We've got a firm that runs supply flights to mountain huts and rescue posts, and they want a cargo quadcopter from us, about 200 a year. They drive to the end of the road, set it up, fly 10 kg across the valley, drop the load by remote command and come back. The load hangs on a ring of 6 mm steel wire and must stay on if the release loses power. Their permit stops at 25 kg take-off, all in. With the full load it should hover for ten minutes and still be able to pull 1.5 times its loaded weight for gusts.

It lives in a van locker that is 600 x 600 x 600 mm inside, and one person has to pack it away and set it up without tools. They already own the batteries: 12 cells, 44.4 V, 22 Ah, 224 x 165 x 90 mm, 5.6 kg, with a QS12 plug. Those get swapped after every flight, so don't bury them. It'll meet light rain. The pilot needs a forward view that stays level when the aircraft banks 30 degrees, and wants to speak to people at the drop before letting go. If a motor's speed controller dies, their workshop must be able to change it without soldering.

On our side: we're a machining and sheet-metal shop. We can't make or cut carbon laminate, and we can look after half a dozen moulds at most, so pick carefully what gets one.

**Design reasoning**

## What 25 kg leaves

Cargo and pack take 15.6 kg. I aim for 7.0 kg empty; in aluminium the estimate is 8.2 kg, so I size everything for 23.8 kg. The load cases are:

- **Loaded hover:** 23.8 × 9.81 / 4 = 58 N a rotor.
- **Full pull:** thrust grows with speed squared, so going from 4,030 to 5,250 rpm gives 1.70 times that, or 99 N a rotor.
- **Hard landing, taken as 2 g:** 117 N a leg.

## Choices that set the layout

| Question | Chosen | Rejected, and why |
|---|---|---|
| Propeller | 630 mm | 450 mm: current rises as 1/diameter, to 115 A, and 80% of the pack lasts 9.2 min. 760 mm: neighbouring discs would clear by only 18 mm, and hover torque rises with diameter, to 2.09 N m |
| Folding | Arms swing down beside the legs | Sideways: a collar left loose would let the arm swing in flight, while an arm that folds down is held against its stop by thrust. Pull-off arms: four 60 A plugs to mate by hand in the rain before every flight |
| Battery | Open tray between the legs | Under the canopy: screws to undo after every flight |

Rotors stand 550 mm from the centre, so neighbours are 778 mm apart and their discs clear by 148 mm. Folded, the lamps hang 59 mm above the floor.

## Hover torque against the motor

Air goes through each disc at √(58 / (2 × 1.2 × 0.312)) = 8.8 m/s. At 70% rotor efficiency that asks about 730 W, or 1.73 N m at 4,030 rpm. A 6215 motor is rated 1.6 N m, so hover would sit above its continuous rating. The bought 6220 has the same section, but its stack is 20 mm long in place of 15, which gives 1.6 × 20 / 15 = 2.1 N m; the order asks its maker for that rating. It fits the same pod, stands 5 mm taller and adds 0.37 kg for all four. Full pull asks 1.73 × 1.70 = 2.9 N m, and even the shorter motor peaks at 3.7.

Cooling still matters: the bell has eight vanes that draw air in under its skirt and throw it out under its rim.

Two 6901 bearings, 24 mm apart, carry a 12 mm shaft. Its head holds the bell down, and a washer at its lower end passes thrust to the lower bearing. Blades pivot on clamped steel bushes, so they fold along the arm while the screws stay tight.

## A hinge that one hand can lock

At the joint face, 277 mm inboard of the rotor, full pull makes 99 × 0.277 = 27 N m. A pin 13.5 mm under the tube's axis carries the folding arm. In flight a fluted collar with an M42 x 1.5 thread draws the two end faces together. Five turns free it; it then slides outward, 34 mm in all, and stays on the arm.

Hand tightening gives about 500 N, which keeps the joint from tipping about the face's upper edge up to 500 × 0.018 = 9 N m. Loaded hover exceeds that. Beyond it the lower edge parts slightly and the collar works as a tie, with about 27 / 0.037 = 730 N at full pull. That is little for the thread, but the joint's stiffness needs a test.

The 30 x 1 mm tube is worst loaded at the outer body clamp: 99 × 0.419 = 41 N m over 639 mm³ gives 65 MPa, low for 7075-T6, whose fatigue strength is about 160.

## Legs that carry the tray

The struts pass 153 mm from the centre at tray height, so short hangers clamp the tray to them and no extra posts are needed. They splay 22° to put the skids 496 mm apart. A 2 g landing bends a 20 x 1 mm strut with 117 × 0.128 = 15 N m at its socket, or 55 MPa, even without the tray's help.

## Letting go of 10 kg

The ring hangs on a 5 mm pin across an 8 mm slot. The load pulls square to the pin's travel, so it cannot open the release. With friction of 0.4 at ring and bushes, the servo must draw 98 × 0.4 × 2 = 78 N. On a 16 mm lever that is 1.25 N m, against 1.5 rated and 4.4 at stall. A swing of 55° moves the pin 14.8 mm, which takes its tip 1.3 mm behind the slot's wall.

## What is made how, at 200 a year

| Pieces | Material | Process and what it asks |
|---|---|---|
| Body plates, leg plates, hub caps | 6061-T6 | Laser-cut: flat, with openings straight through |
| Tray | 7075-T6, 2 mm | Laser-cut, edges tumbled |
| Arm, stub, strut and skid tubes | 7075-T6, 1 mm wall | Sawn: straight, with plain cross holes at most |
| Hinge root and leaf | 7075-T6 | Turned, then milled |
| Collar, bearing tube, bell | 6061-T6 | Turned; running seats cut in one chucking |
| Pods, hubs, leg sockets, hangers, release frame | 6061-T6 | Milled from few sides |
| Shafts, pivot bushes, release pin | Stainless 303 | Turned and ground |
| Stirrup, mast bracket | 5052-H32 | Bent |
| Canopy | ASA | Vacuum formed: 3° draft, trimmed openings |
| Blades, tee halves | PA6-GF30 | Injection moulded, 1,600 of each a year |
| Lamp hoods | ASA | Injection moulded, 800 a year |

Two hands of blade, the tee half, the lamp hood and the canopy make five moulds.

Frameless motors, speed controllers, flight controller, radio, satellite receiver, servo, lamps, 15 W horn loudspeaker and a camera with its own roll motor are bought.

## Leads through folding arms

Two 12 AWG wires and a signal lead run inside each arm, with slack in the tubes and a sleeve at the hinge. The ways in hinge and pod pass a whole XT60 plug. The speed controller also plugs onto the motor, so it comes out without a cut wire. The red battery lead runs through a 200 A fuse, and both leads leave rearward in clips, so the plug can be lifted from the pack's path. Arms have no fuses, since one that blew would drop the aircraft.

## Assembly and service

1. Fit board, fuse, radio, camera and arm saddles to the lower plate.
2. Build tray, release, loudspeaker and legs on the bench, and screw them underneath.
3. Build each arm complete, lay it on its dowel, cap it and plug it in.
4. Add the upper plate with the flight controller, then canopy and mast.
5. Test without blades; fit the propellers last.

## Check against the brief

- **10 kg on a 6 mm ring, held without power:** met; the slot is 8 mm wide, and without power the pin stays 5.5 mm deep in its far wall, as the load pulls square to its travel.
- **Drop by remote command:** to be tested; by calculation it takes 1.25 of the servo's 1.5 N m.
- **Take-off under 25 kg:** 23.8 kg by estimate, which leaves 1.2 kg; to be weighed. The empty aircraft is 1.2 kg over my own aim.
- **Ten minutes' hover:** to be tested. 80% of the pack gives 22 × 0.8 / 82 A = 13 min, and hover asks 1.73 N m of motors rated 2.1. At the permit's 25 kg it would ask 1.73 × 25 / 23.8 = 1.8 N m, and 1.8 × 70 / 60 = 2.1 N m if the rotors reach only 60% efficiency. That would take the whole rating, so the motors' heat has to be measured in a loaded hover.
- **1.5 times loaded weight:** 1.7 by calculation in air of 1.2 kg/m³; to be tested, as thrust falls with the thinner air at the huts. At 5,250 rpm it is down to 1.5 at 1.2 × 1.5 / 1.7 = 1.06 kg/m³, or about 1,500 m. Higher huts would miss it, so the customer must name the highest, and top speed, blade stress and current must be reworked for its air.
- **600 mm locker:** met, about 536 x 532 x 538 mm with the folded blades.
- **Folding by one person without tools:** met; four collars and the blade straps are worked by hand.
- **The customer's battery:** to be tested, as the margin is thin. Going in, it has 91.5 mm between the eye bolts and the lowest board screws for its 90 mm, with aerials swivelled up and hanging leads pushed aside. The customer must give its greatest thickness, swelling included; if that doesn't pass, lower eyes must replace the eye bolts. The leads carry the mate of its QS12 plug.
- **Level view at 30° bank:** met, 35° each way.
- **Speaking to people below:** loudspeaker fitted, pointing forward and 13° down; its reach is to be tested over the rotors' noise, and it can be tilted further in its stirrup.
- **Controller change without soldering:** met, though mast, canopy and upper plate must come off, and the controller's bond to its heat sink must be parted. Spares must be supplied with leads and XT60 plug fitted.
- **Light rain:** to be tested. The pods are closed but for a drain hole; the canopy only sheds water and is open round the arms, so the power board needs a protective coating, which isn't in the model yet.
- **Half a dozen moulds:** met, five.
- **Known weak spot:** the main fuse is shared by all four rotors. Each speed controller is set to draw at most 54 A, for its 60 A plug, but four of them add up to 216 A, above the 200 A fuse; full pull needs 170 to 180 A. If that fuse blows in flight the aircraft falls, so the flight controller reads the current sensor and is set to hold the total at 190 A, giving up lift before steering; this has to be tested at full pull.

The tests of the motors' heat and of the current cap hold up the aircraft's release, since either could bring a loaded aircraft down.

design.py (build123d, millimetres) builds the pieces and their assembly, and ends with product, the parts list, where each made piece names the folder of its shop programs. Its other words: bodies: what moves as one, the first standing still; joins: how the copies of a body hold; joints: a tree, each at 0 in the pose drawn; stops: copies that meet at the end of a range; loops: pins that close a linkage; cables: drawn only; order: each copy with the way it comes from, and how far; show: about six seconds of the product at work; carries: the load of its use; yearly: how many are made in a year; spec: the ratings, loads, sizes and flows of such a product; drives: what moves each axis; tools: tool points with their payload; balances: it walks, flies, swims or balances. Part 1 of 3:

FILE: design.py
"""Folding cargo quadcopter: four 30 mm arms that fold down, four direct-drive pods, a battery tray with a cargo release."""

import functools
import math

from build123d import *


PITCH = {2: 0.4, 2.5: 0.45, 3: 0.5, 4: 0.7, 5: 0.8}
CLEAR = {2: 2.4, 2.5: 2.9, 3: 3.4, 4: 4.5, 5: 5.5}
CLOSE = 3.2  # a close clearance for M3
FIT = 0.15  # play of a tube in its socket before the clamp is drawn up; drawn tube is up to 0.1 over size
LEAD_IN = 0.5  # chamfer at the mouth of a bore or fork, and on a tube's end
SHEET, RIM_BREAK = 2, 0.3  # the plates' thickness; the chamfer round the lower plate, where hands carry the aircraft

# Layout
ARM_Z, MOTOR_R, JOINT_R = 405, 550, 273
ARM_ANGLES = (-135, -45, 45, 135)
ROTOR_ANGLES = (98, 89, 92, 84)  # where each propeller stands, from its arm
ROTOR_HANDS = (1, -1, 1, -1)  # 1: anticlockwise from above
TUBE_D, TUBE_WALL = 30, 1
BORE_D = TUBE_D + FIT

# Body
DECK_Z, ROOF_Z = 379, 425  # top of the lower plate, underside of the upper plate
BELLY_Z = DECK_Z - SHEET
BODY_X, BODY_Y, BODY_CORNER, BODY_R = 116, 151, 201, 10  # half width, half length, x + y along a corner face, corner radius
UPPER_INSET = 6
UPPER_WINDOWS = ((0, 95, 66, 82), (0, -94, 66, 62), (72, 0, 44, 46), (-72, 0, 44, 46), (0, 0, 38, 38))
LEAD_HOLE_R, LEAD_HOLE_D = 56, 14
CLAMP_RS, CLAMP_W, CLAMP_T, CLAMP_GAP, CLAMP_BOLT_Y = (80, 131), 42, 8, 1, 18  # inner clamps
CAP_EAR, CAP_CROWN_W, CAP_SCREW_Y, CLAMP_THREAD = 15.5, 25, 8.5, 10
STUB_START, STUB_DOWEL = 74, (3, 12)  # a dowel in the inner saddle sets the arm's length and stands its motor upright
STANDOFF_D, STANDOFF_EDGE, STANDOFF_AT = 6, 0.3, (38, 136)
POST_X, POST_Y, POST_BACK, POST_T, POST_SCREW_ZS = 105, 38, 5, 8, (22, 31)
GROMMET_Y, GROMMET_HOLE, REAR_LEAD_AT = -83, 22, (44, 96)
# The battery leads leave rearward over the deck, each in a clip, so that their plug lifts out of the pack's way
BATTERY_LEAD_D, CLIP_AT, CLIP_D, CLIP_W, CLIP_BAND, CLIP_TAB_T, CLIP_REACH = 8, (6.5, 143), 12, 12, 9, 0.8, 12
CLIP_RISE = (CLIP_D + CLIP_TAB_T) / 2
TAP_DEPTH, SHORT_TAP, COUNTERSINK_D = 8, 7, 6.8  # blind M3 threads; countersinks for M3

# Canopy
SKIRT_H, SKIRT_DRAFT, SHOULDER_R, CANOPY_WALL, ARCH_R = 55, 3, 6, 1.8, 21
HUMP = ((141, -1, 43, 47), (120, 10, 47, 66), (90, 22, 53, 92), (50, 33, 58, 103), (0, 38, 60, 105))  # y, height, half width at the ridge and at the foot
FLANK = ((0.13, 0.89), (0.34, 0.54), (0.63, 0.25))  # shares of the way from ridge to foot, and of the height
BONNET, BONNET_Z, BONNET_STEP = (87, 140.5, 75), 30, 1.2  # the raised oval lies within an ellipsoid of these half axes
RIM_GAP, CUSHION, CUSHION_SQUEEZE = 0.5, (7, CLOSE, 1), 0.2  # rubber washers take up the scatter of the formed wall
AERIAL_LEAD_AT, AERIAL_LEAD_WAY, AERIAL_LEAD_HOLE, CANOPY_HOLE = Vector(80.3, -31, 69), Vector(0.61, -0.07, 0.79).normalized(), 8, 4  # the hole passes the receiver's plug
LEAD_NOTCH_W, LEAD_NOTCH_H, LEAD_NOTCH_R = 30, 15, 8  # in the rear rim, over the battery leads

# Arm hinge, along the arm from the joint face. The collar screws onto the root, and its shoulder draws the leaf's head against the root's face:
# 4 N m by hand give about 500 N, three times what the arm's weight needs to keep the faces shut
SOCKET_D, NOSE_D, WAY_DRILL = 33.5, 39.2, 16
THREAD_D, THREAD_PITCH, THREAD_X = 42, 1.5, (-22, -14)
THREAD_CORE = round(THREAD_D - 1.08 * THREAD_PITCH, 1)
ROOT_END, ROOT_SEAT, ROOT_FLANGE_D, ROOT_FLANGE_X = -57, -22, 44.5, (-29, -26)
RING_GROOVE_D, RING_GROOVE_X = 39, (THREAD_X[0] - 2.5, THREAD_X[0])  # the thread's relief holds an O-ring, which brakes the collar
LEAF_END, LEAF_SEAT, LEAF_WEB, LEAF_HEAD = 66, 29, 8, 8.5
PIVOT_X, PIVOT_Z, PIN_D, PIN_L, PIN_SPOT_D, PIN_SPOT_Y, PIN_DRIFT_D = -7, -13.5, 5, 20, 6.5, 10.5, 3
PIN_SEAT, PIN_EYE = PIN_D - 0.02, PIN_D + 0.1  # the eye is loose, so that the faces and not the pin take the collar's pull
TONGUE_W, TONGUE_R, TONGUE_PLAY, SLOT_FLOOR = 11, 5, 0.2, -12.5
KEY_W, KEY_L = 10, 3  # a lug at the top of the leaf's face keys it to the root
WAY_R, WAY_CORNER, ROOT_RELIEF_Z = 14, 4.5, PIVOT_Z + 0.5
SLIT_W, SLIT_L, SLIT_SAW_D = 1.5, 22, 40
ROOT_PEG_X, LEAF_PEG_X, PEG_HOLE, PEG_BOSS_D, PEG_BOSS_W = -38, 49, 3.1, 36, 8  # the loosened collar hangs on the heads of the leaf's pegs
FOLD = 94.5
COLLAR_D, COLLAR_BAND_D, COLLAR_X, COLLAR_BORE, COLLAR_TRAVEL = 47, 45, (ROOT_FLANGE_X[1] + 0.5, 12), NOSE_D + 0.1, 34
COLLAR_MOUTH, COLLAR_SHOULDER, COLLAR_RELIEF = THREAD_D + 0.3, PEG_BOSS_D + 0.2, 3
FLUTES, FLUTE_R, FLUTE_DEPTH = 10, 7, 0.9
BAND_D, BAND_BORE, BAND_W, EAR_W, EAR_Z, EAR_SCREW_Z, EAR_SLIT = 37.5, SOCKET_D + 0.1, 8, 13, -26.5, -22.5, 2.5
ROOT_BOSS_X, LEAF_BOSS_X = ROOT_PEG_X - PEG_BOSS_W / 2, (LEAF_PEG_X - PEG_BOSS_W / 2, LEAF_PEG_X + PEG_BOSS_W / 2)
ROOT_SOCKET = [(SOCKET_D - 1, ROOT_END), (SOCKET_D, ROOT_END + 0.5), (SOCKET_D, ROOT_BOSS_X - 1.5), (PEG_BOSS_D, ROOT_BOSS_X), (PEG_BOSS_D, ROOT_FLANGE_X[0]),
               (ROOT_FLANGE_D - 1, ROOT_FLANGE_X[0]), (ROOT_FLANGE_D, ROOT_FLANGE_X[0] + 0.5)]
ROOT_NOSE = [(ROOT_FLANGE_D, ROOT_FLANGE_X[1]), (THREAD_D, ROOT_FLANGE_X[1]), (THREAD_D, THREAD_X[1] - 1), (THREAD_D - 2, THREAD_X[1]), (NOSE_D, THREAD_X[1]), (NOSE_D, -0.5), (NOSE_D - 1, 0)]
ROOT_INSIDE = [(BORE_D + 2 * LEAD_IN, ROOT_END), (BORE_D, ROOT_END + LEAD_IN), (BORE_D, ROOT_SEAT), (WAY_DRILL, ROOT_SEAT), (WAY_DRILL, 0)]
LEAF_OUTSIDE = [(SOCKET_D - 1, LEAF_END), (SOCKET_D, LEAF_END - 0.5), (SOCKET_D, LEAF_BOSS_X[1] + 1.5), (PEG_BOSS_D, LEAF_BOSS_X[1]), (PEG_BOSS_D, LEAF_HEAD), (NOSE_D - 0.6, LEAF_HEAD),
                (NOSE_D, LEAF_HEAD - 0.3), (NOSE_D, SLOT_FLOOR)]
LEAF_WAIST_X = (COLLAR_X[1], LEAF_BOSS_X[0])
LEAF_INSIDE = [(BORE_D + 2 * LEAD_IN, LEAF_END), (BORE_D, LEAF_END - LEAD_IN), (BORE_D, LEAF_SEAT), (2 * WAY_R + 0.4, LEAF_SEAT), (2 * WAY_R + 0.4, LEAF_WEB), (WAY_DRILL, LEAF_WEB), (WAY_DRILL, SLOT_FLOOR)]
COLLAR_OUTSIDE = [(COLLAR_BAND_D - 0.4, COLLAR_X[0]), (COLLAR_BAND_D, COLLAR_X[0] + 0.2), (COLLAR_BAND_D, -22), (COLLAR_D, -21), (COLLAR_D, 8), (COLLAR_BAND_D, 9), (COLLAR_BAND_D, 11),
                  (COLLAR_BAND_D - 2, COLLAR_X[1])]
COLLAR_THREAD_X = (THREAD_X[0] + 0.5, THREAD_X[1] + 0.5)
COLLAR_RELIEF_X = (COLLAR_THREAD_X[1], COLLAR_THREAD_X[1] + COLLAR_RELIEF)
COLLAR_INSIDE = [(COLLAR_MOUTH + 2 * LEAD_IN, COLLAR_X[0]), (COLLAR_MOUTH, COLLAR_X[0] + 2 * LEAD_IN), (COLLAR_MOUTH, COLLAR_THREAD_X[0]), (THREAD_D, COLLAR_THREAD_X[0]), (THREAD_D, COLLAR_RELIEF_X[0]),
                 (COLLAR_MOUTH, COLLAR_RELIEF_X[0]), (COLLAR_MOUTH, COLLAR_RELIEF_X[1]), (THREAD_CORE, COLLAR_RELIEF_X[1]), (COLLAR_BORE, COLLAR_RELIEF_X[1] + 2 * LEAD_IN),
                 (COLLAR_BORE, LEAF_HEAD), (COLLAR_SHOULDER, LEAF_HEAD), (COLLAR_SHOULDER, COLLAR_X[1])]
STRAP_X, STRAP_W, STRAP_TURNS = -110, 12, 3  # from the motor's axis; the strap, 1 thick, ties the folded blades to the arm; for flight it is wound on the tube

# Pod, from the motor's axis at the height of the arm
POD_R, POD_TOP, POD_BOTTOM, POD_NECK_X, POD_NECK_Y, POD_NOSE_X = 37.5, 12, -10.5, -44, 19.5, 33
POD_WALL, POD_CEILING, POD_ROOM_X, POD_BOSS_R, POD_PILOT_D = 2.5, 8.5, (-40, 24), 4.5, 28
POD_END, POD_SEAT, POD_WAY_D, POD_WAY_Z, LAMP_WAY_D = -94, -48, 18, -0.7, 6  # the ways pass the XT60 plug and the lamp's plug
POD_SECTION = ((8.5, 21.5), (POD_NECK_Y, 8), (POD_NECK_Y, -7), (8, -18.5))
RIB_X, RIB_COUNT, RIB_PITCH, RIB_GROOVE, RIB_ROOT_D = -76, 8, 4, 2, 34
POD_SCREW_XS, POD_PINCH_Z, POD_PINCH_Y, POD_PINCH_D, POD_SLIT_L = (-89, -81), 17.8, 7.5, 7, 40
PHASE_X, PHASE_PLUG, PHASE_CORNER, PHASE_NOSE, PHASE_PLAY = -27, (8, 20, 9.5), 2.5, (17, 5, 6), 0.1  # the motor's plug is sealed into the pod's ceiling, and the speed controller plugs onto it from below
MOTOR_PCD, HUB_PCD = 36, 20  # motor foot 4 x M4, propeller face 4 x M3
SINK_PLATE, SINK_BOTTOM, FIN_X, FIN_COUNT, FIN_PITCH, FIN_GAP, SPINE_W, SINK_POCKET_D = -13, -18.5, -40, 16, 4.5, 3, 10, 7
SINK_SCREWS = ((-19.8, 25), (-19.8, -25), (27.5, 10), (27.5, -10))
DRAIN_X, DRAIN_D = -36, 3
HOOD = ((0, 22, -17, 12, 4), (6, 21.5, -16.5, 11, 5), (14, 15, -14, 2, 2.5))  # x from the nose, half width, bottom, top, corner cut
LAMP_W, LAMP_H, LAMP_Z, HOOD_SCREW_Y, HOOD_SCREW_Z, HOOD_SEAT = 20, 10, -6, 15.5, -4, 1.8
HOOD_WALL, HOOD_BOSS_D = 2, 8.8
ESC_X, ESC_SIZE = -7, (50, 34, 12)
ESC_TOP = POD_BOTTOM + ESC_SIZE[2]

# Motor: 6220 outer rotor on two 6901 bearings, inside
BEARING_D, SHAFT_D, BEARING_W, BEARING_ZS, INNER_RING_D = 24, 12, 6, (9, 33), 15.8
BEARING_SEAT, JOURNAL_D = BEARING_D - 0.015, SHAFT_D - 0.01  # N7 and g6: the inner rings slide, so the bearings keep their clearance and only the wave spring preloads them
STATOR_D, STATOR_BORE, STATOR_Z, STATOR_H, SLOTS, POLES = 62, 30, 17, 20, 24, 28
RING_D, RING_Z, RING_H = 69, 16, 22
BELL_D, BELL_RIM_D, BELL_BOTTOM, BELL_CEILING, BELL_TOP, BELL_SEAT_D = 72, 75, 14, 40.5, 46, 28
# The bell is its own fan: air comes in under the skirt (430 mm2), rises between the windings, and vanes throw it out of windows under the rim (400 mm2)
VANES, VANE_W, VANE_RS, VANE_CORNER, VENT_Z, VENT_R, VENT_SAW_D = 8, 5, (15, 32.5), 3.1, (39, 42), 30, 40
BALANCE_R, BALANCE_TOP = 32, 44.5  # set screws in four of the vanes are changed for longer or shorter ones to balance the rotor
SHAFT_SEAT, SHAFT_HEAD_D, SHAFT_HEAD_H, SHAFT_END, SHAFT_TAP, SHAFT_WASHER = 12.5, 14, 2, BEARING_ZS[0], 11, (15, 5.3, 2)
TOWER_TOP, TOWER_FLANGE_D, TOWER_WAIST_D = BEARING_ZS[1] + BEARING_W, 44, 21
PRELOAD_SPRING = (15.6, 12.2, BELL_CEILING - TOWER_TOP)
TOWER_OUTSIDE = [(POD_PILOT_D - 0.85, BEARING_ZS[0]), (POD_PILOT_D - 0.05, BEARING_ZS[0] + 0.4), (POD_PILOT_D - 0.05, POD_TOP), (TOWER_FLANGE_D, POD_TOP), (TOWER_FLANGE_D, STATOR_Z),
                 (STATOR_BORE - 0.06, STATOR_Z), (STATOR_BORE - 0.06, TOWER_TOP - 0.6), (STATOR_BORE - 1.26, TOWER_TOP)]
TOWER_INSIDE = [(BEARING_SEAT + 0.6, BEARING_ZS[0]), (BEARING_SEAT, BEARING_ZS[0] + 0.3), (BEARING_SEAT, BEARING_ZS[0] + BEARING_W), (TOWER_WAIST_D, BEARING_ZS[0] + BEARING_W),
                (TOWER_WAIST_D, BEARING_ZS[1]), (BEARING_SEAT, BEARING_ZS[1]), (BEARING_SEAT, TOWER_TOP - 0.3), (BEARING_SEAT + 0.6, TOWER_TOP)]
BELL_BORE = SHAFT_SEAT - 0.03
BELL_OUTSIDE = [(BELL_D - 0.6, BELL_BOTTOM), (BELL_D, BELL_BOTTOM + 0.3), (BELL_D, VENT_Z[1]), (BELL_RIM_D, VENT_Z[1]), (BELL_RIM_D, BELL_TOP - 2.5), (BELL_RIM_D - 1.4, BELL_TOP - 1.8), (BELL_SEAT_D, BELL_TOP)]
BELL_INSIDE = [(RING_D + 0.7, BELL_BOTTOM), (RING_D + 0.1, BELL_BOTTOM + 0.3), (RING_D + 0.1, RING_Z + RING_H), (RING_D - 3, RING_Z + RING_H), (RING_D - 3, BELL_CEILING), (BELL_BORE, BELL_CEILING), (BELL_BORE, BELL_TOP)]
SHAFT_OUTSIDE = [(JOURNAL_D - 1, SHAFT_END), (JOURNAL_D, SHAFT_END + 0.8), (JOURNAL_D, BELL_CEILING), (SHAFT_SEAT, BELL_CEILING + 0.7), (SHAFT_SEAT, BELL_TOP), (SHAFT_HEAD_D - 0.05, BELL_TOP),
                 (SHAFT_HEAD_D - 0.05, BELL_TOP + SHAFT_HEAD_H - 0.4), (SHAFT_HEAD_D - 0.85, BELL_TOP + SHAFT_HEAD_H)]

# Propeller, 630 across
BLADE_PIVOT, HUB_W, HUB_T, HUB_POST_D, HUB_CAP_T, HUB_CAP_WAIST = 25, 21, 7, 6, 4, 14
# Each blade turns on a clamped steel bush. A spring washer, DIN 137 form A, 0.5 thick and 1.6 high when free, gives the friction; root and washers move its gap by 0.2 at most
BUSH_D, BUSH_BORE, WAVE_WASHER, WAVE_GAP = 8, 5.1, (16, 8.4, 0.5), 0.9
BLADE_ROOT_T, BLADE_BORE, BLADE_WASHER_D, BLADE_WASHER_T = 6, BUSH_D + 0.2, 18, 1.5
HUB_RECESS = SHAFT_HEAD_H + 0.3
HUB_GAP = WAVE_GAP + BLADE_ROOT_T + 2 * BLADE_WASHER_T
CAP_Z = BELL_TOP + HUB_T + HUB_GAP
BLADE_Z = CAP_Z - BLADE_WASHER_T - BLADE_ROOT_T / 2
BLADE_FOLD = (-119.5, 119.5)  # where the blade's root meets the hub
# From the pivot: span, leading edge, trailing edge, blade angle, height over and under the chord, thickness of the edges.
# The solid neck keeps the root's thickness and fairs into the aerofoil: pull and flap load it with 20 MPa in loaded hover and 30 MPa at top speed.
# The two blades of a rotor are weighed and paired within 0.1 g
BLADE = ((2, 9.9, -9.9, 1, 2.8, 2.8, 5.2), (12, 10.5, -11.5, 1.5, 2.9, 2.9, 5), (26, 12.5, -20, 11, 3.2, 2.3, 2.6), (45, 14.5, -29, 19, 3.4, 1.3, 1.2), (70, 16, -36, 20, 3.6, 0.7, 1),
         (108, 16, -35, 17, 3.4, 0.6, 1), (155, 14, -29.5, 13, 3, 0.6, 1), (207, 11.5, -23, 10, 2.4, 0.6, 1), (254, 9, -17.5, 8, 1.8, 0.6, 1), (276, 6.5, -15, 7.5, 1.5, 0.6, 1),
         (286, 1.5, -13.5, 7, 1.1, 0.6, 1), (290, -5, -12, 7, 0.8, 0.6, 1))

# Landing gear
SKID_X, SKID_D, SKID_L, SLEEVE_D, SLEEVE_BORE, SLEEVE_L = 248, 16, 520, 40, 15.5, 184
SKID_Z = SLEEVE_D / 2
SPLAY, STRUT_D, STRUT_Y = 22, 20, 56
LEG_TOP_Z = BELLY_Z - SHEET
LEG_L = (LEG_TOP_Z - SKID_Z) / math.cos(math.radians(SPLAY))
LEG_TOP_X = SKID_X - LEG_L * math.sin(math.radians(SPLAY))
LEG_PLATE_X, LEG_PLATE_Y = (86, 118), 72
LEG_SOCKET_D, LEG_SOCKET_L, LEG_SOCKET_PLUG, LEG_EAR_X, LEG_EAR_W, LEG_EAR_ZS, LEG_PINCH_X = 25, 40, 15, 20.5, 12, (-32, -22), 16.5
LEG_SLIT = (24, STRUT_D / 2 - 2)  # its length, and how near it comes to the axis
LEG_SCREWS = ((-4, 5.5), (-4, -5.5), (6, 5.5), (6, -5.5))
STRUT_L = LEG_L - LEG_SOCKET_PLUG - SKID_D / 2
TEE_WALL, TEE_H, TEE_HALF_L, TEE_FLANGE, TEE_GAP, TEE_SCREW = 2.5, 38, 19.5, 3, 0.6, (15.8, 14.2)
TEE_BOSS_H, TEE_PILOT, TEE_PEG_Y, TEE_PEG_D, TEE_PEG_H = 6.6, 2.3, 24, 5, 2  # the pegs key the tee to its strut

# Tray and what it carries
TRAY_Z, TRAY_W, TRAY_L, TRAY_R = 256, 256, 270, 48
TRAY_TOP = TRAY_Z + SHEET
TRAY_SLOT, TRAY_SLOT_X, TRAY_SLOT_PITCH, TRAY_SLOTS = (15, 5), 13.5, 22, 9
TRAY_LEAD_AT, TRAY_LEAD_D, TRAY_SPARE_YS = (84, 62), 15, (6, 67)
PAD_X, PAD_SIZE = 39, (31, 184, 3)
EYES = ((39, -124), (-39, -124), (21, 124), (-21, 124))
HANGER_H, HANGER_R, HANGER_STRETCH, HANGER_ARM_W, HANGER_ARM_L, HANGER_STEP, HANGER_EAR_Y, HANGER_PINCH_Y = 16, 12.7, 6.6, 12, 49, -1, 21, 16.5
HANGER_Z = TRAY_Z - HANGER_STEP
HANGER_X = SKID_X - (HANGER_Z - SKID_Z) * math.tan(math.radians(SPLAY))
HANGER_BOLT, HANGER_SCREW = -43, -32  # the inner bolt stands out under its nut
HORN_AT, HORN_TILT, STIRRUP_SPAN, STIRRUP_W, STIRRUP_T, STIRRUP_BOLT_X = (0, 108, 181), 13, 56, 14, 3, 14

# Release, from the slot's middle on the pin's axis; it hangs under the centre of mass
RELEASE_AT = (0, -15, 226)
HOOK_X, HOOK_Y, HOOK_BOTTOM, HOOK_SLOT, HOOK_SLOT_TOP, GUIDE_END = (-10, 7.5), (-5, 12.5), -5, 8, 11, 22
RELEASE_TOP = TRAY_Z - RELEASE_AT[2]
RELEASE_SCREWS = ((-6.5, -1), (4, -1), (-6.5, 9), (4, 9))
SERVO_SIZE, SERVO_HOLES, SERVO_TAB, SERVO_NOSE = (40, 37.5, 20), (49.5, 10), 2.5, 7.5  # a standard-size servo
SERVO_X, SERVO_Z, SERVO_PLAY, SERVO_POST, CRADLE_Y = 35.5, 15.5, 0.3, 8, 6.5
SERVO_SHAFT_X, GUIDE_TOP = SERVO_X + 10, SERVO_Z - SERVO_SIZE[2] / 2 - SERVO_PLAY
LATCH_D, LATCH_TIP, LATCH_BUSH_D, LATCH_BUSH_LS = 5, -9.5, 7, (5, 18)  # the pin runs dry in two plastic bushes
HORN_L, HORN_R, HORN_ANGLE, HORN_SWING, LINK_L, LINK_W, LINK_T = 24, 16, -16, 55, 14, 7, 1.5  # the link sits in the horn's inner hole and pulls along the pin
HORN_TIP = (SERVO_SHAFT_X + HORN_R * math.sin(math.radians(HORN_ANGLE)), SERVO_Z - HORN_R * math.cos(math.radians(HORN_ANGLE)))
LINK_ANGLE = math.degrees(math.asin(-HORN_TIP[1] / LINK_L))
LATCH_EYE = HORN_TIP[0] - LINK_L * math.cos(math.radians(LINK_ANGLE))
LATCH_END, LINK_Y = LATCH_EYE + 3.5, -2.8

# Mast, camera, aerials and electronics
MAST_X, MAST_Y, MAST_SHELF_Z, MAST_TOP, MAST_ROD_D = 136, 52, 393, 526, 5
BRACKET_Y, BRACKET_T, BRACKET_TOP, BRACKET_END, THUMB_X = (32, 62), 3, 415, 161, 154
BRACKET_SPACER_L = 2.5  # through the canopy's wall, so that the bracket is clamped on metal
THUMB_WASHER = (7, CLOSE, 0.5)  # a wave washer, pressed flat, locks the thumb nut
MAST_KEY_D = 5.6  # the head of the mast's screw sits in this hole of the bracket and keeps the compass pointing ahead
SHOE_T, SHOE_W, MAST_FOOT_D, MAST_FOOT_H, MAST_FOOT_BORE, MAST_HEAD_H, MAST_HEAD_BORE = 4, 14, 10, 39, 20, 13, 10
MAST_BORE, MAST_FOOT_EDGE = MAST_ROD_D + 0.1, 0.4
MAST_ROD_Z = MAST_SHELF_Z + SHOE_T + MAST_FOOT_H - MAST_FOOT_BORE
MAST_ROD_L = MAST_TOP - MAST_HEAD_H + MAST_HEAD_BORE - MAST_ROD_Z
MAST_HEAD_OUTSIDE = [(7.2, 0), (8, 0.4), (8, MAST_HEAD_H - 4), (12, MAST_HEAD_H - 1.5), (20, MAST_HEAD_H - 1.5), (20, MAST_HEAD_H)]
GPS_SIZE = (36, 36, 12)
CAMERA_AT, CAMERA_ROLL, CAMERA_SIZE, CAMERA_SCREWS = (0, -133, 329), 17, (41, 26, 24), (38, 22)
# The aerials hang from the canopy's rear corner faces. Their knuckles lie above the belly, so they swivel up out of the pack's way; the swivel is no joint here
AERIAL_D, AERIAL_L = 7, 120
AERIAL_OFFSET, AERIAL_Z, AERIAL_REACH = 56, 9, 15  # from the arm's axis, over the deck, from shoulder to knuckle
AERIAL_STUD_D, AERIAL_STUD_L, AERIAL_HOLE, AERIAL_NOTCH_D = 6, 7, 6.4, 22  # a notch in the upper plate passes stud and lead as the canopy lifts
AERIAL_WASHER = (10, AERIAL_STUD_D + 0.2, CUSHION[2])  # it seals the hole
PLUG_AT, PLUG_TILT, PLUG_SIZE, PLUG_PIN = (-2, 176, 294), 14, (44, 20, 40), 11  # it hangs edge on; width, thickness, length, half the pin pitch
BOARD_W, BOARD_CORNER, BOARD_T, BOARD_SCREW, BOARD_LIFT, SOCKET_R = 100, 12, 2, 39, 6, 37
BOARD_Z, VOLTS = DECK_Z + BOARD_LIFT, 44.4
BATTERY_PADS, BATTERY_HOLE, SOCKET_PIN = (12, 44), 5.5, 3.6  # x and y of the two heavy solder holes, their size, half an XT60's pin pitch
BATTERY_HOLES = [((BATTERY_PADS[1] + s * BATTERY_PADS[0]) / math.sqrt(2), (BATTERY_PADS[1] - s * BATTERY_PADS[0]) / math.sqrt(2)) for s in (1, -1)]  # the same, on the board
SOCKET_MINUS = -1  # the side in y of an XT60's minus pole, which is its bevelled end
BOARD_PLUGS = {"module": (-25, 41), "radio": (41, -24), "camera": (-24, -41), "loudspeaker": (-41, -24), "servo": (24, -41)}  # on the board
RADIO_X, RADIO_SIZE, RADIO_SCREW_Y = 82.5, (30, 52, 14), 20
MODULE_X, MODULE_SIZE = -85, (31.5, 42.5, 16)
FUSE_Y, FUSE_SIZE, FUSE_SCREW_X, FUSE_STUD_X = 95, (60, 24, 20), 24, 15
SHELF_W, DAMPER_X, DAMPER_D, DAMPER_H, PILOT_SIZE = 64, 26, 8, 10, (44, 50, 15)
SHELF_Z = ROOF_Z + SHEET + DAMPER_H

UP, DOWN = (Align.CENTER, Align.CENTER, Align.MIN), (Align.CENTER, Align.CENTER, Align.MAX)
SIDES = (1, -1)


# ---------------------------------------------------------------- features and outlines

def corners(x, y):
    return [(x, y), (-x, y), (-x, -y), (x, -y)]


def circle_of(radius, count, start=0):
    return [(radius * math.cos(math.radians(start + 360 * k / count)), radius * math.sin(math.radians(start + 360 * k / count))) for k in range(count)]


def turned(outline, axis=Axis.Z, mode=Mode.ADD):
    """Revolves an outline of (diameter, place along the axis)."""
    with BuildSketch(Plane.XZ) as section:
        Polygon(*[(d / 2, s) if axis == Axis.Z else (s, d / 2) for d, s in outline], align=None)
    revolve(section.sketch, axis, mode=mode)


def hole(at, along, d, depth, point=False):
    """A hole from a point along a direction, flat-bottomed or ending in the drill's point."""
    with Locations(Plane(at, z_dir=along)):
        Cylinder(d / 2, depth, align=UP, mode=Mode.SUBTRACT)
        if point:
            with Locations((0, 0, depth)):
                Cone(d / 2, 0, 0.3 * d, align=UP, mode=Mode.SUBTRACT)


def lead_in(at, along, d):
    """The chamfer at the mouth of a bore."""
    with Locations(Plane(at, z_dir=along)):
        Cone(d / 2 + LEAD_IN, d / 2 - LEAD_IN, 2 * LEAD_IN, align=UP, mode=Mode.SUBTRACT)


def tapped(at, along, d, depth=TAP_DEPTH):
    """A blind thread, drilled three pitches deeper."""
    hole(at, along, d - PITCH[d], depth + 3 * PITCH[d], point=True)
    hole(at, along, d, depth)


def holes(places, d):
    with Locations(*places):
        Circle(d / 2, mode=Mode.SUBTRACT)


def saw_slit(start, along, out, length, depth):
    """The slit of a clamp, as a saw of SLIT_SAW_D leaves it: length along the wall, down to depth from the axis."""
    along, out, r = Vector(along), Vector(out), SLIT_SAW_D / 2
    with BuildSketch(Plane(Vector(start) + out * (depth + r), x_dir=along, z_dir=along.cross(out))) as cut:
        SlotCenterPoint((-r, 0), (slit_travel(length), 0), SLIT_SAW_D)
    extrude(cut.sketch, SLIT_W / 2, both=True, mode=Mode.SUBTRACT)


def slit_travel(length):
    """Where the saw's centre stops, from the open end."""
    return length - SLIT_SAW_D / 4


def body_outline(inset=0):
    x, y, c = BODY_X - inset, BODY_Y - inset, BODY_CORNER - inset * math.sqrt(2)
    half = [(c - y, -y), (x, x - c), (x, c - x), (c - y, y)]
    with BuildSketch() as outline:
        Polygon(*half, *[(-u, -v) for u, v in half], align=None)
        fillet(outline.vertices(), BODY_R - inset)
    return outline.sketch


def clamp_screws(across):
    return [tuple((Rot(0, 0, a) * Pos(r, s * across)).position)[:2] for a in ARM_ANGLES for r in CLAMP_RS for s in SIDES]


def leg_screws():
    return [(side * (LEG_TOP_X + x), side * (end * STRUT_Y + y)) for side in SIDES for end in SIDES for x, y in LEG_SCREWS]


def board_screws():
    return circle_of(BOARD_SCREW * math.sqrt(2), 4)


def camera_screws():
    return [(x, CAMERA_AT[1] + y) for x, y in corners(CAMERA_SCREWS[0] / 2, CAMERA_SCREWS[1] / 2)]


def radio_screws():
    return [(RADIO_X, s * RADIO_SCREW_Y) for s in SIDES]


def mirrored(x, y):
    return [(x, y), (-x, y)]


def clip_screws():
    return mirrored(CLIP_AT[0] + CLIP_REACH, CLIP_AT[1])


def aerial_seats():
    """On the canopy's outside, from the deck: z points out of the wall, and x down it."""
    reach = BODY_CORNER / math.sqrt(2) - AERIAL_Z * math.tan(math.radians(SKIRT_DRAFT))
    return [Plane(Rot(0, 0, angle) * Pos(reach, s * AERIAL_OFFSET, AERIAL_Z) * Rot(0, 90 - SKIRT_DRAFT, 0)) for angle, s in zip(ARM_ANGLES[2:], SIDES)]


def aerial_notches():
    return [tuple(seat.offset(-UPPER_INSET).origin)[:2] for seat in aerial_seats()]


def servo_screws():
    return [(SERVO_X + x, SERVO_Z + z) for x, z in corners(SERVO_HOLES[0] / 2, SERVO_HOLES[1] / 2)]


def tube(d, length, pegs=(), peg_hole=PEG_HOLE):
    """A tube along x from 0, with peg holes across it."""
    with BuildPart() as part:
        with BuildSketch(Plane.YZ):
            Circle(d / 2)
            Circle(d / 2 - TUBE_WALL, mode=Mode.SUBTRACT)
        extrude(amount=length)
        for x in pegs:
            hole((x, -d, 0), (0, 1, 0), peg_hole, 2 * d)
    return part.part


def ring(outside, bore, height):
    with BuildPart() as part:
        Cylinder(outside / 2, height, align=UP)
        Cylinder(bore / 2, height, align=UP, mode=Mode.SUBTRACT)
    return part.part


# ---------------------------------------------------------------- body

def make_lower_plate():
    with BuildPart() as part:
        with BuildSketch():
            add(body_outline())
            holes(clamp_screws(CLAMP_BOLT_Y) + leg_screws() + board_screws() + camera_screws() + corners(*STANDOFF_AT) + corners(POST_X, POST_Y), CLEAR[3])
            holes(radio_screws() + mirrored(FUSE_SCREW_X, FUSE_Y), CLEAR[3])
            holes([(0, GROMMET_Y)], GROMMET_HOLE)
            holes(mirrored(*REAR_LEAD_AT), LEAD_HOLE_D)
            holes(clip_screws(), CLEAR[4])
        extrude(amount=SHEET)
        chamfer([edge for face in part.faces().filter_by(Plane.XY) for edge in face.outer_wire().edges()], RIM_BREAK)
    return part.part


def make_upper_plate():
    with BuildPart() as part:
        with BuildSketch():
            add(body_outline(UPPER_INSET))
            holes(clamp_screws(CAP_SCREW_Y) + corners(*STANDOFF_AT) + corners(POST_X, POST_Y) + corners(DAMPER_X, DAMPER_X), CLEAR[3])
            holes(circle_of(LEAD_HOLE_R, 4, 45), LEAD_HOLE_D)
            holes(aerial_notches(), AERIAL_NOTCH_D)
            for x, y, w, h in UPPER_WINDOWS:
                with Locations((x, y)):
                    RectangleRounded(w, h, 10, mode=Mode.SUBTRACT)
        extrude(amount=SHEET)
    return part.part


def make_root_saddle():
    """Lying flat: the tube's axis is z, the lower plate lies at y = height."""
    height = ARM_Z - DECK_Z
    with BuildPart() as part:
        with BuildSketch():
            with Locations((0, CLAMP_GAP / 2)):
                Rectangle(CLAMP_W, height - CLAMP_GAP / 2, align=(Align.CENTER, Align.MIN))
            Circle(TUBE_D / 2, mode=Mode.SUBTRACT)
        extrude(amount=CLAMP_T / 2, both=True)
        for s in SIDES:
            tapped((s * CLAMP_BOLT_Y, height, 0), (0, -1, 0), 3)
            tapped((s * CLAMP_BOLT_Y, CLAMP_GAP / 2, 0), (0, 1, 0), 3, CLAMP_THREAD)
        hole((0, height, 0), (0, -1, 0), STUB_DOWEL[0] - 0.02, height)
    return part.part


def make_root_cap():
    """Its ears are screwed down to the saddle, its crown carries the upper plate."""
    height = ROOF_Z - ARM_Z
    with BuildPart() as part:
        with BuildSketch() as outline:
            with Locations((0, CLAMP_GAP / 2)):
                Rectangle(CLAMP_W, CAP_EAR - CLAMP_GAP / 2, align=(Align.CENTER, Align.MIN))
                Rectangle(CAP_CROWN_W, height - CLAMP_GAP / 2, align=(Align.CENTER, Align.MIN))
            fillet([v for v in outline.vertices().group_by(Axis.Y)[1] if abs(v.X) < CLAMP_BOLT_Y], 2.6)
            Circle(TUBE_D / 2, mode=Mode.SUBTRACT)
        extrude(amount=CLAMP_T / 2, both=True)
        for s in SIDES:
            hole((s * CLAMP_BOLT_Y, CAP_EAR, 0), (0, -1, 0), CLEAR[3], CAP_EAR)
            hole((s * CAP_SCREW_Y, height, 0), (0, -1, 0), 3, CLAMP_THREAD)
    return part.part


def make_standoff():
    with BuildPart() as part:
        Cylinder(STANDOFF_D / 2, ROOF_Z - DECK_Z, align=UP)
        chamfer(part.edges().filter_by(GeomType.CIRCLE), STANDOFF_EDGE)
        tapped((0, 0, 0), (0, 0, 1), 3)
        tapped((0, 0, ROOF_Z - DECK_Z), (0, 0, -1), 3)
    return part.part


def skirt_x(height, inside=False):
    """The canopy's side wall at a height over the lower plate."""
    return BODY_X - CANOPY_WALL * inside - height * math.tan(math.radians(SKIRT_DRAFT))


SKIRT_IN = (-math.cos(math.radians(SKIRT_DRAFT)), -math.sin(math.radians(SKIRT_DRAFT)))  # square to that wall, inward: x and height


def make_post():
    """Lying flat: y is its height. The leaning face backs the canopy's wall."""
    height = ROOF_Z - DECK_Z
    with BuildPart() as part:
        with BuildSketch():
            Polygon((-POST_BACK, 0), (skirt_x(0, True) - POST_X, 0), (skirt_x(height, True) - POST_X, height), (-POST_BACK, height), align=None)
        extrude(amount=POST_T)
        tapped((0, 0, POST_T / 2), (0, 1, 0), 3)
        tapped((0, height, POST_T / 2), (0, -1, 0), 3)
        for z in POST_SCREW_ZS:
            tapped((skirt_x(z, True) - POST_X, z, POST_T / 2), (*SKIRT_IN, 0), 3)
    return part.part


def hump_section(y, height, ridge, foot, inset, lift):
    base = SKIRT_H - inset + lift
    ridge, foot, rise = ridge - inset / 2, foot - inset / 2, max(height, 0) + 1
    top = base + height
    flank = [(ridge + (foot - ridge) * across, top - rise * (1 - share)) for across, share in FLANK]
    right = [(ridge * 0.45, top - rise * 0.075), (ridge * 0.82, top - rise * 0.03), (ridge, top), *flank, (foot, top - rise - 0.2)]
    points = [(-x, z) for x, z in right[::-1]] + [(0, top - rise * 0.08)] + right
    with BuildSketch(Plane.XZ.offset(-y * (1 - 0.6 * inset / HUMP[0][0]))) as section:
        with BuildLine():
            Spline(*points, tangents=((1, rise / 150), (1, -rise / 150)))
            Polyline(points[-1], (foot, base - 8), (-foot, base - 8), points[0])
        make_face()
    return section.sketch


def hump(inset, lift=0):
    rows = [(-y, *rest) for y, *rest in HUMP] + list(HUMP[-2::-1])
    with BuildPart() as part:
        loft([hump_section(*row, inset, lift) for row in rows])
    return part.part


@functools.cache
def canopy_skin(inset=0):
    """The canopy as one solid; with inset = the wall, the room under it."""
    with BuildPart() as bonnet:
        a, b, c = (half - inset for half in BONNET)
        for rise in (0.28, 0.45, 0.62, 0.78, 0.9):
            with BuildSketch(Plane.XY.offset(BONNET_Z + c * rise)):
                Ellipse(a * math.sqrt(1 - rise ** 2), b * math.sqrt(1 - rise ** 2))
        loft()
        add(hump(inset, BONNET_STEP), mode=Mode.INTERSECT)
    with BuildPart() as skin:
        extrude(body_outline(inset), SKIRT_H - inset, taper=SKIRT_DRAFT)
        fillet(skin.faces().sort_by(Axis.Z)[-1].edges(), SHOULDER_R - inset)
        add(hump(inset))
        add(bonnet.part)
    return skin.part


def canopy_hole(side, y):
    """Wider at the mast's post, for the bracket's spacers."""
    return STANDOFF_D + 0.5 if side > 0 and y > 0 else CANOPY_HOLE


def make_canopy():
    with BuildPart() as part:
        add(canopy_skin())
        add(canopy_skin(CANOPY_WALL), mode=Mode.SUBTRACT)
        Box(400, 400, 2 * RIM_GAP, mode=Mode.SUBTRACT)
        for angle in ARM_ANGLES:
            with BuildSketch(Plane.YZ.rotated((0, 0, angle)).offset(CLAMP_RS[1])):
                with Locations((0, ARM_Z - DECK_Z - ARCH_R)):
                    SlotCenterToCenter(2 * ARCH_R, 2 * ARCH_R, rotation=90)
            extrude(amount=20, mode=Mode.SUBTRACT)
        with BuildSketch(Plane.XZ.offset(-BODY_Y)):
            RectangleRounded(LEAD_NOTCH_W, 2 * LEAD_NOTCH_H, LEAD_NOTCH_R)
        extrude(amount=5, both=True, mode=Mode.SUBTRACT)
        for seat in aerial_seats():
            hole(seat.offset(1).origin, -seat.z_dir, AERIAL_HOLE, 5)
        for side, y in corners(1, POST_Y):
            for z in POST_SCREW_ZS:
                way = Vector(side * SKIRT_IN[0], 0, SKIRT_IN[1])
                hole(Vector(side * skirt_x(z, True), y, z) - way * 4, way, canopy_hole(side, y), 6)
        hole(AERIAL_LEAD_AT + AERIAL_LEAD_WAY * 3, -AERIAL_LEAD_WAY, AERIAL_LEAD_HOLE, 8)
    return part.part


def make_shelf():
    with BuildPart() as part:
        with BuildSketch():
            RectangleRounded(SHELF_W, SHELF_W, 6)
            holes(corners(DAMPER_X, DAMPER_X), CLEAR[3])
            Circle(14, mode=Mode.SUBTRACT)
        extrude(amount=SHEET)
    return part.part


def board_outline():
    a, b = BOARD_W / 2, BOARD_W / 2 - BOARD_CORNER / 2
    half = [(b, -a), (a, -b), (a, b), (b, a)]
    return half + [(-x, -y) for x, y in half]


def make_power_board():
    """The bare board; an arm socket stands at the middle of each edge."""
    with BuildPart() as part:
        with BuildSketch():
            Polygon(*board_outline(), align=None)
            holes(corners(BOARD_SCREW, BOARD_SCREW), CLOSE)
            holes(BATTERY_HOLES, BATTERY_HOLE)
            with PolarLocations(SOCKET_R, 4):
                holes([(0, s * SOCKET_PIN) for s in SIDES], 2.7)
        extrude(amount=BOARD_T)
    return part.part


def make_board_spacer():
    return ring(STANDOFF_D, CLOSE, BOARD_LIFT)


# ---------------------------------------------------------------- arms

STUB_L = JOINT_R + ROOT_SEAT - STUB_START
STUB_PEGS, STUB_DOWEL_X = (JOINT_R + ROOT_PEG_X - STUB_START,), CLAMP_RS[0] - STUB_START
ARM_START = JOINT_R + LEAF_SEAT
ARM_L = MOTOR_R + POD_SEAT - ARM_START
ARM_PEGS = (LEAF_PEG_X - LEAF_SEAT, *(MOTOR_R + x - ARM_START for x in POD_SCREW_XS))
SOCKET_SLIT_DEPTH = 12


def make_stub_tube():
    with BuildPart() as part:
        add(tube(TUBE_D, STUB_L, STUB_PEGS))
        hole((STUB_DOWEL_X, 0, 0), (0, 0, -1), PEG_HOLE, TUBE_D)
    return part.part


def make_arm_tube():
    return tube(TUBE_D, ARM_L, ARM_PEGS)


def cable_way():
    """The opening through the hinge; its flat leaves metal for the knuckle."""
    with BuildSketch(Plane.YZ) as way:
        Circle(WAY_R)
        with Locations((0, PIVOT_Z + TONGUE_R)):
            Rectangle(40, 20, align=(Align.CENTER, Align.MAX), mode=Mode.SUBTRACT)
        fillet(way.vertices().group_by(Axis.Y)[0], WAY_CORNER)
    return way.sketch


def groove(root, start, end):
    """A groove round the x axis, down to a diameter."""
    turned([(root, start), (root + 30, start), (root + 30, end), (root, end)], Axis.X, Mode.SUBTRACT)


def fork_and_notch():
    """The root's openings for the leaf's tongue and key: width, depth, and the way that each is open."""
    return ((TONGUE_W, -SLOT_FLOOR, -1), (KEY_W, KEY_L + 0.5, 1))


def make_hinge_root():
    """The fixed half of the hinge; the floor of its fork stops the folded arm."""
    with BuildPart() as part:
        turned(ROOT_SOCKET + ROOT_NOSE + ROOT_INSIDE[::-1], Axis.X)
        groove(RING_GROOVE_D, *RING_GROOVE_X)
        extrude(cable_way(), ROOT_SEAT, mode=Mode.SUBTRACT)
        chamfer(part.faces().sort_by(Axis.X)[-1].inner_wires()[0].edges(), LEAD_IN)
        for width, depth, side in fork_and_notch():
            half = [(1, width / 2 + LEAD_IN + 1), (-LEAD_IN, width / 2), (-depth, width / 2)]
            with BuildSketch():
                Polygon(*half, *[(x, -y) for x, y in half[::-1]], align=None)
            extrude(amount=25, dir=(0, 0, side), mode=Mode.SUBTRACT)
        with BuildSketch(Plane.XZ):  # room for the leaf's face as it swings
            Polygon((1, ROOT_RELIEF_Z + 1), (-7, ROOT_RELIEF_Z - 7), (1, ROOT_RELIEF_Z - 7), align=None)
        extrude(amount=20, both=True, mode=Mode.SUBTRACT)
        hole((PIVOT_X, PIN_SPOT_Y, PIVOT_Z), (0, 1, 0), PIN_SPOT_D, 20)
        hole((PIVOT_X, -PIN_L / 2, PIVOT_Z), (0, 1, 0), PIN_SEAT, 30)
        hole((PIVOT_X, 0, PIVOT_Z), (0, -1, 0), PIN_DRIFT_D, 20)
        saw_slit((ROOT_END, 0, 0), (1, 0, 0), (0, 0, -1), SLIT_L, SOCKET_SLIT_DEPTH)
        hole((ROOT_PEG_X, -20, 0), (0, 1, 0), 3, 40)
    return part.part


def make_hinge_leaf():
    with BuildPart() as waste:
        Box(20, 50, 50, align=(Align.MAX, Align.CENTER, Align.CENTER))
        with BuildSketch(Plane.XZ):
            SlotCenterPoint((0, PIVOT_Z), (PIVOT_X, PIVOT_Z), 2 * TONGUE_R)
        extrude(amount=(TONGUE_W - TONGUE_PLAY) / 2, both=True, mode=Mode.SUBTRACT)
        Box(KEY_L, KEY_W - TONGUE_PLAY, 25, align=(Align.MAX, Align.CENTER, Align.MIN), mode=Mode.SUBTRACT)
    with BuildPart() as part:
        turned(LEAF_OUTSIDE + LEAF_INSIDE[::-1], Axis.X)
        groove(SOCKET_D, *LEAF_WAIST_X)
        add(waste.part, mode=Mode.SUBTRACT)
        extrude(cable_way(), LEAF_WEB, both=True, mode=Mode.SUBTRACT)
        hole((PIVOT_X, -20, PIVOT_Z), (0, 1, 0), PIN_EYE, 40)
        saw_slit((LEAF_END, 0, 0), (-1, 0, 0), (0, 0, -1), SLIT_L, SOCKET_SLIT_DEPTH)
        hole((LEAF_PEG_X, -20, 0), (0, 1, 0), 3, 40)
    return part.part


def make_collar():
    with BuildPart() as part:
        turned(COLLAR_OUTSIDE + COLLAR_INSIDE[::-1], Axis.X)
        with BuildSketch(Plane.YZ):
            with PolarLocations(COLLAR_D / 2 - FLUTE_DEPTH + FLUTE_R, FLUTES):
                Circle(FLUTE_R)
        extrude(amount=30, both=True, mode=Mode.SUBTRACT)
    return part.part


def make_tube_clamp():
    """Lying flat, its ears toward -y."""
    with BuildPart() as part:
        with BuildSketch() as outline:
            Circle(BAND_D / 2)
            Rectangle(EAR_W, -EAR_Z, align=(Align.CENTER, Align.MAX))
            fillet(outline.vertices().group_by(Axis.Y)[1], 3.2)
            fillet(outline.vertices().group_by(Axis.Y)[0], 1)
            Circle(BAND_BORE / 2, mode=Mode.SUBTRACT)
            Rectangle(EAR_SLIT, 30, align=(Align.CENTER, Align.MAX), mode=Mode.SUBTRACT)
        extrude(amount=BAND_W / 2, both=True)
        hole((0, EAR_SCREW_Z, 0), (1, 0, 0), CLEAR[3], EAR_W)
        hole((0, EAR_SCREW_Z, 0), (-1, 0, 0), 3, EAR_W)
    return part.part


# ---------------------------------------------------------------- pods

def pod_outline(inset=0, rear=POD_NECK_X, front=POD_NOSE_X):
    """A circle round the motor, with flanks that run to the neck."""
    lean = math.atan2(POD_NECK_Y, POD_NECK_X) - math.acos(POD_R / math.hypot(POD_NECK_X, POD_NECK_Y))
    r = POD_R - inset
    x, y = r * math.cos(lean), r * math.sin(lean)
    neck = (r - rear * math.cos(lean)) / math.sin(lean)
    with BuildSketch() as outline:
        Circle(r)
        Polygon((x, y), (rear, neck), (rear, -neck), (x, -y), align=None)
        if not inset:
            Rectangle(front + 10, 2 * HOOD[0][1], align=(Align.MIN, Align.CENTER))
            fillet([v for v in outline.vertices() if r / 2 < v.X < front], 8.2)
        with Locations((front, 0)):
            Rectangle(20, 100, align=(Align.MIN, Align.CENTER), mode=Mode.SUBTRACT)
    return outline.sketch


def pod_room():
    """The speed controller's room; it steps in at the rear, round the heat sink's screws."""
    (x, y), (rear, front) = SINK_SCREWS[0], POD_ROOM_X
    with BuildSketch() as room:
        add(pod_outline(POD_WALL, rear, front))
        with Locations((x + POD_BOSS_R, 0)):
            Rectangle(50, 100, align=(Align.MAX, Align.CENTER), mode=Mode.SUBTRACT)
        with Locations((rear, 0)):
            Rectangle(-rear, 2 * (y - POD_BOSS_R), align=(Align.MIN, Align.CENTER))
        ends = room.vertices().group_by(Axis.X)
        fillet(ends[0] + ends[-1] + [v for v in ends[1] if abs(v.Y) > y], 4.2)
    return room.sketch


def phase_slot():
    with BuildSketch() as slot:
        with Locations((PHASE_X, 0)):
            RectangleRounded(*[size + 2 * PHASE_PLAY for size in PHASE_PLUG[:2]], PHASE_CORNER + PHASE_PLAY)
    return slot.sketch


def rib_grooves():
    return [RIB_X + k * RIB_PITCH for k in range(RIB_COUNT)]

def make_pod_housing():
    with BuildPart() as part:
        with BuildSketch(Plane.YZ.offset(POD_END)) as section:
            Polygon(*POD_SECTION[::-1], *[(-y, z) for y, z in POD_SECTION], align=None)
            fillet(section.vertices(), 6)
        extrude(amount=POD_NECK_X - POD_END)
        for x in rib_grooves():
            groove(RIB_ROOT_D, x, x + RIB_GROOVE)
        extrude(pod_outline().moved(Pos(0, 0, POD_BOTTOM)), POD_TOP - POD_BOTTOM, dir=(0, 0, 1))
        extrude(pod_room().moved(Pos(0, 0, POD_BOTTOM)), POD_CEILING - POD_BOTTOM, dir=(0, 0, 1), mode=Mode.SUBTRACT)
        with BuildSketch():
            Circle(POD_PILOT_D / 2)
            with PolarLocations(MOTOR_PCD / 2, 4, 45):
                Circle(CLEAR[4] / 2)
            add(phase_slot())
        extrude(amount=POD_TOP, mode=Mode.SUBTRACT)
        hole((POD_END, 0, 0), (1, 0, 0), BORE_D, POD_SEAT - POD_END)
        lead_in((POD_END, 0, 0), (1, 0, 0), BORE_D)
        hole((POD_SEAT, 0, POD_WAY_Z), (1, 0, 0), POD_WAY_D, 12)
        saw_slit((POD_END, 0, 0), (1, 0, 0), (0, 0, 1), POD_SLIT_L, SOCKET_SLIT_DEPTH)
        for x in POD_SCREW_XS:
            hole((x, -25, 0), (0, 1, 0), 3, 50)
            hole((x, 0, POD_PINCH_Z), (0, -1, 0), 3, 25)
            hole((x, 0, POD_PINCH_Z), (0, 1, 0), CLEAR[3], 25)
            hole((x, POD_PINCH_Y, POD_PINCH_Z), (0, 1, 0), POD_PINCH_D, 25)
        for x, y in SINK_SCREWS:
            tapped((x, y, POD_BOTTOM), (0, 0, 1), 3, SHORT_TAP)
        for s in SIDES:
            hole((POD_NOSE_X, s * HOOD_SCREW_Y, HOOD_SCREW_Z), (-1, 0, 0), 3, 10)
        hole((POD_NOSE_X, 0, LAMP_Z), (-1, 0, 0), LAMP_WAY_D, 10)
    return part.part


def fin_gaps():
    return [FIN_X + k * FIN_PITCH for k in range(FIN_COUNT)]


def make_heat_sink():
    with BuildPart() as part:
        extrude(pod_outline(rear=POD_NECK_X + 0.3).moved(Pos(0, 0, SINK_BOTTOM)), POD_BOTTOM - SINK_BOTTOM, dir=(0, 0, 1))
        with BuildSketch(Plane.XY.offset(SINK_BOTTOM)):
            with Locations(*[(x, s * (SPINE_W / 2 + 20)) for x in fin_gaps() for s in SIDES]):
                SlotOverall(40, FIN_GAP, rotation=90)
            with Locations(*SINK_SCREWS):
                Circle(SINK_POCKET_D / 2)
        extrude(amount=SINK_PLATE - SINK_BOTTOM, mode=Mode.SUBTRACT)
        for x, y in SINK_SCREWS:
            hole((x, y, SINK_BOTTOM), (0, 0, 1), CLEAR[3], 10)
        hole((DRAIN_X, 0, SINK_BOTTOM), (0, 0, 1), DRAIN_D, 10)
    return part.part


def hood_skin(wall=0):
    """The hood as one solid; with its wall."""
    with BuildPart() as skin:
        for x, half, bottom, top, cut in HOOD:
            with BuildSketch(Plane.YZ.offset(x - wall * x / HOOD[-1][0])) as section:
                with Locations((0, (top + bottom) / 2)):
                    Rectangle(2 * half - 1.6 * wall, top - bottom - 1.6 * wall)
                chamfer(section.vertices(), cut - 0.4 * wall)
        loft(ruled=True)
    return skin.part


def hood_room():
    with BuildPart() as room:
        add(hood_skin(HOOD_WALL))
        with BuildSketch(Plane.YZ):
            with Locations(*[(s * (HOOD_SCREW_Y + 5), HOOD_SCREW_Z) for s in SIDES]):
                SlotCenterToCenter(10, HOOD_BOSS_D)
        extrude(amount=HOOD[-1][0], taper=-1, mode=Mode.SUBTRACT)
    return room.part


def make_lamp_hood():
    with BuildPart() as part:
        add(hood_skin())
        add(hood_room(), mode=Mode.SUBTRACT)
        with BuildSketch(Plane.YZ):
            with Locations((0, LAMP_Z)):
                RectangleRounded(LAMP_W + 0.4, LAMP_H + 0.4, 2.2)
        extrude(amount=20, mode=Mode.SUBTRACT)
        for s in SIDES:
            hole((0, s * HOOD_SCREW_Y, HOOD_SCREW_Z), (1, 0, 0), CLEAR[3], 20)
            with Locations(Plane((HOOD_SEAT, s * HOOD_SCREW_Y, HOOD_SCREW_Z), z_dir=(1, 0, 0))):
                Cone(3, 3.25, HOOD[-1][0], align=UP, mode=Mode.SUBTRACT)
    return part.part


def make_bearing_tube():
    with BuildPart() as part:
        turned(TOWER_OUTSIDE + TOWER_INSIDE[::-1])
        for x, y in circle_of(MOTOR_PCD / 2, 4, 45):
            hole((x, y, POD_TOP), (0, 0, 1), 4, STATOR_Z - POD_TOP)
    return part.part


def fan_pockets():
    """The hollows between the vanes under the crown."""
    with BuildSketch() as pockets:
        Circle(VANE_RS[1])
        Circle(VANE_RS[0], mode=Mode.SUBTRACT)
        with PolarLocations(0, VANES // 2, angular_range=180):
            Rectangle(BELL_D, VANE_W, mode=Mode.SUBTRACT)
        fillet(pockets.vertices(), VANE_CORNER)
    return pockets.sketch


def balance_holes():
    return circle_of(BALANCE_R, VANES // 2, 360 / VANES)


def make_bell():
    with BuildPart() as part:
        turned(BELL_OUTSIDE + BELL_INSIDE[::-1])
        extrude(fan_pockets(), VENT_Z[1], dir=(0, 0, 1), mode=Mode.SUBTRACT)
        with BuildSketch(Plane.XY.offset(VENT_Z[0])):
            with PolarLocations(VENT_R + VENT_SAW_D / 2, VANES, 180 / VANES):
                Circle(VENT_SAW_D / 2)
        extrude(amount=VENT_Z[1] - VENT_Z[0], mode=Mode.SUBTRACT)
        for x, y in circle_of(HUB_PCD / 2, 4) + balance_holes():
            hole((x, y, BELL_TOP), (0, 0, -1), 3, BELL_TOP - VENT_Z[0])
    return part.part


def make_rotor_shaft():
    with BuildPart() as part:
        turned([(0, SHAFT_END), *SHAFT_OUTSIDE, (0, BELL_TOP + SHAFT_HEAD_H)])
        tapped((0, 0, SHAFT_END), (0, 0, 1), 5, SHAFT_TAP)
    return part.part


# ---------------------------------------------------------------- propellers

def make_hub():
    with BuildPart() as part:
        with BuildSketch() as outline:
            SlotCenterToCenter(2 * BLADE_PIVOT, HUB_W)
            Circle(BELL_SEAT_D / 2 + 0.5)
            fillet([v for v in outline.vertices() if abs(v.X) < BELL_SEAT_D / 2], 6)
        extrude(amount=HUB_T)
        with Locations(*[(s * HUB_PCD / 2, 0, HUB_T) for s in SIDES]):
            Cylinder(HUB_POST_D / 2, HUB_GAP, align=UP)
        hole((0, 0, 0), (0, 0, 1), SHAFT_HEAD_D, HUB_RECESS)
        for s in SIDES:
            hole((s * HUB_PCD / 2, 0, 0), (0, 0, 1), CLOSE, 20)
            hole((s * BLADE_PIVOT, 0, 0), (0, 0, 1), 5, 20)
        with Locations(*[(0, s * HUB_PCD / 2, HUB_T) for s in SIDES]):
            CounterSinkHole(CLOSE / 2, COUNTERSINK_D / 2, counter_sink_angle=90)
    return part.part


def make_hub_cap():
    with BuildPart() as part:
        with BuildSketch() as outline:
            Rectangle(2 * BLADE_PIVOT, HUB_CAP_WAIST)
            with GridLocations(2 * BLADE_PIVOT, 0, 2, 1):
                Circle(HUB_W / 2)
            fillet([v for v in outline.vertices() if abs(abs(v.Y) - HUB_CAP_WAIST / 2) < 0.01], 10)
            holes([(s * BLADE_PIVOT, 0) for s in SIDES], BUSH_BORE)
            holes([(s * HUB_PCD / 2, 0) for s in SIDES], CLEAR[3])
        extrude(amount=HUB_CAP_T)
    return part.part


def make_pivot_bush():
    return ring(BUSH_D, BUSH_BORE, HUB_GAP)


def make_blade_washer():
    return ring(BLADE_WASHER_D, BUSH_D + 0.3, BLADE_WASHER_T)


def aerofoil(span, lead, trail, angle, over, under, edge):
    """A section across the span; both edges keep a small upright land for the mould's parting."""
    slope, land = math.tan(math.radians(angle)), edge / 2
    shape = ((0, 0), (0.04, 0.42), (0.14, 0.8), (0.34, 1), (0.65, 0.72), (1, 0))

    def side(sign, height):
        return [(y := lead + (trail - lead) * u, y * slope + sign * (land + (height - land) * v)) for u, v in shape]

    top, bottom = side(1, over), side(-1, under)
    with BuildSketch(Plane.YZ.offset(span)) as section:
        with BuildLine():
            add(Edge.make_spline(top, parameters=[u ** 0.7 for u, _ in shape]))
            Line(top[-1], bottom[-1])
            add(Edge.make_spline(bottom, parameters=[u ** 0.7 for u, _ in shape]))
            Line(bottom[0], top[0])
        make_face()
    return section.sketch


@functools.cache
def make_blade_ccw():
    with BuildPart() as part:
        loft([aerofoil(*row) for row in BLADE])
        half, lean = BLADE_ROOT_T / 2, 0.3
        turned([(0, -half), (HUB_W - lean, -half), (HUB_W, 0), (HUB_W - lean, half), (0, half)])
        turned([(0, -half), (BLADE_BORE + lean / 2, -half), (BLADE_BORE, 0), (BLADE_BORE + lean / 2, half), (0, half)], mode=Mode.SUBTRACT)
    return part.part


def make_blade_cw():
    with BuildPart() as part:
        add(make_blade_ccw())
        mirror(about=Plane.XZ, mode=Mode.REPLACE)
    return part.part


# ---------------------------------------------------------------- landing gear

SPLAY_UP = (math.sin(math.radians(SPLAY)), 0, math.cos(math.radians(SPLAY)))  # the plumb line, seen from a strut


def make_leg_plate():
    inner, outer = LEG_PLATE_X
    with BuildPart() as part:
        with BuildSketch():
            with Locations(((inner + outer) / 2, 0)):
                RectangleRounded(outer - inner, 2 * LEG_PLATE_Y, 5)
                SlotOverall(54, 16, rotation=90, mode=Mode.SUBTRACT)
            holes([at for at in leg_screws() if at[0] > 0] + [(POST_X, s * POST_Y) for s in SIDES], CLEAR[3])
        extrude(amount=SHEET)
    return part.part
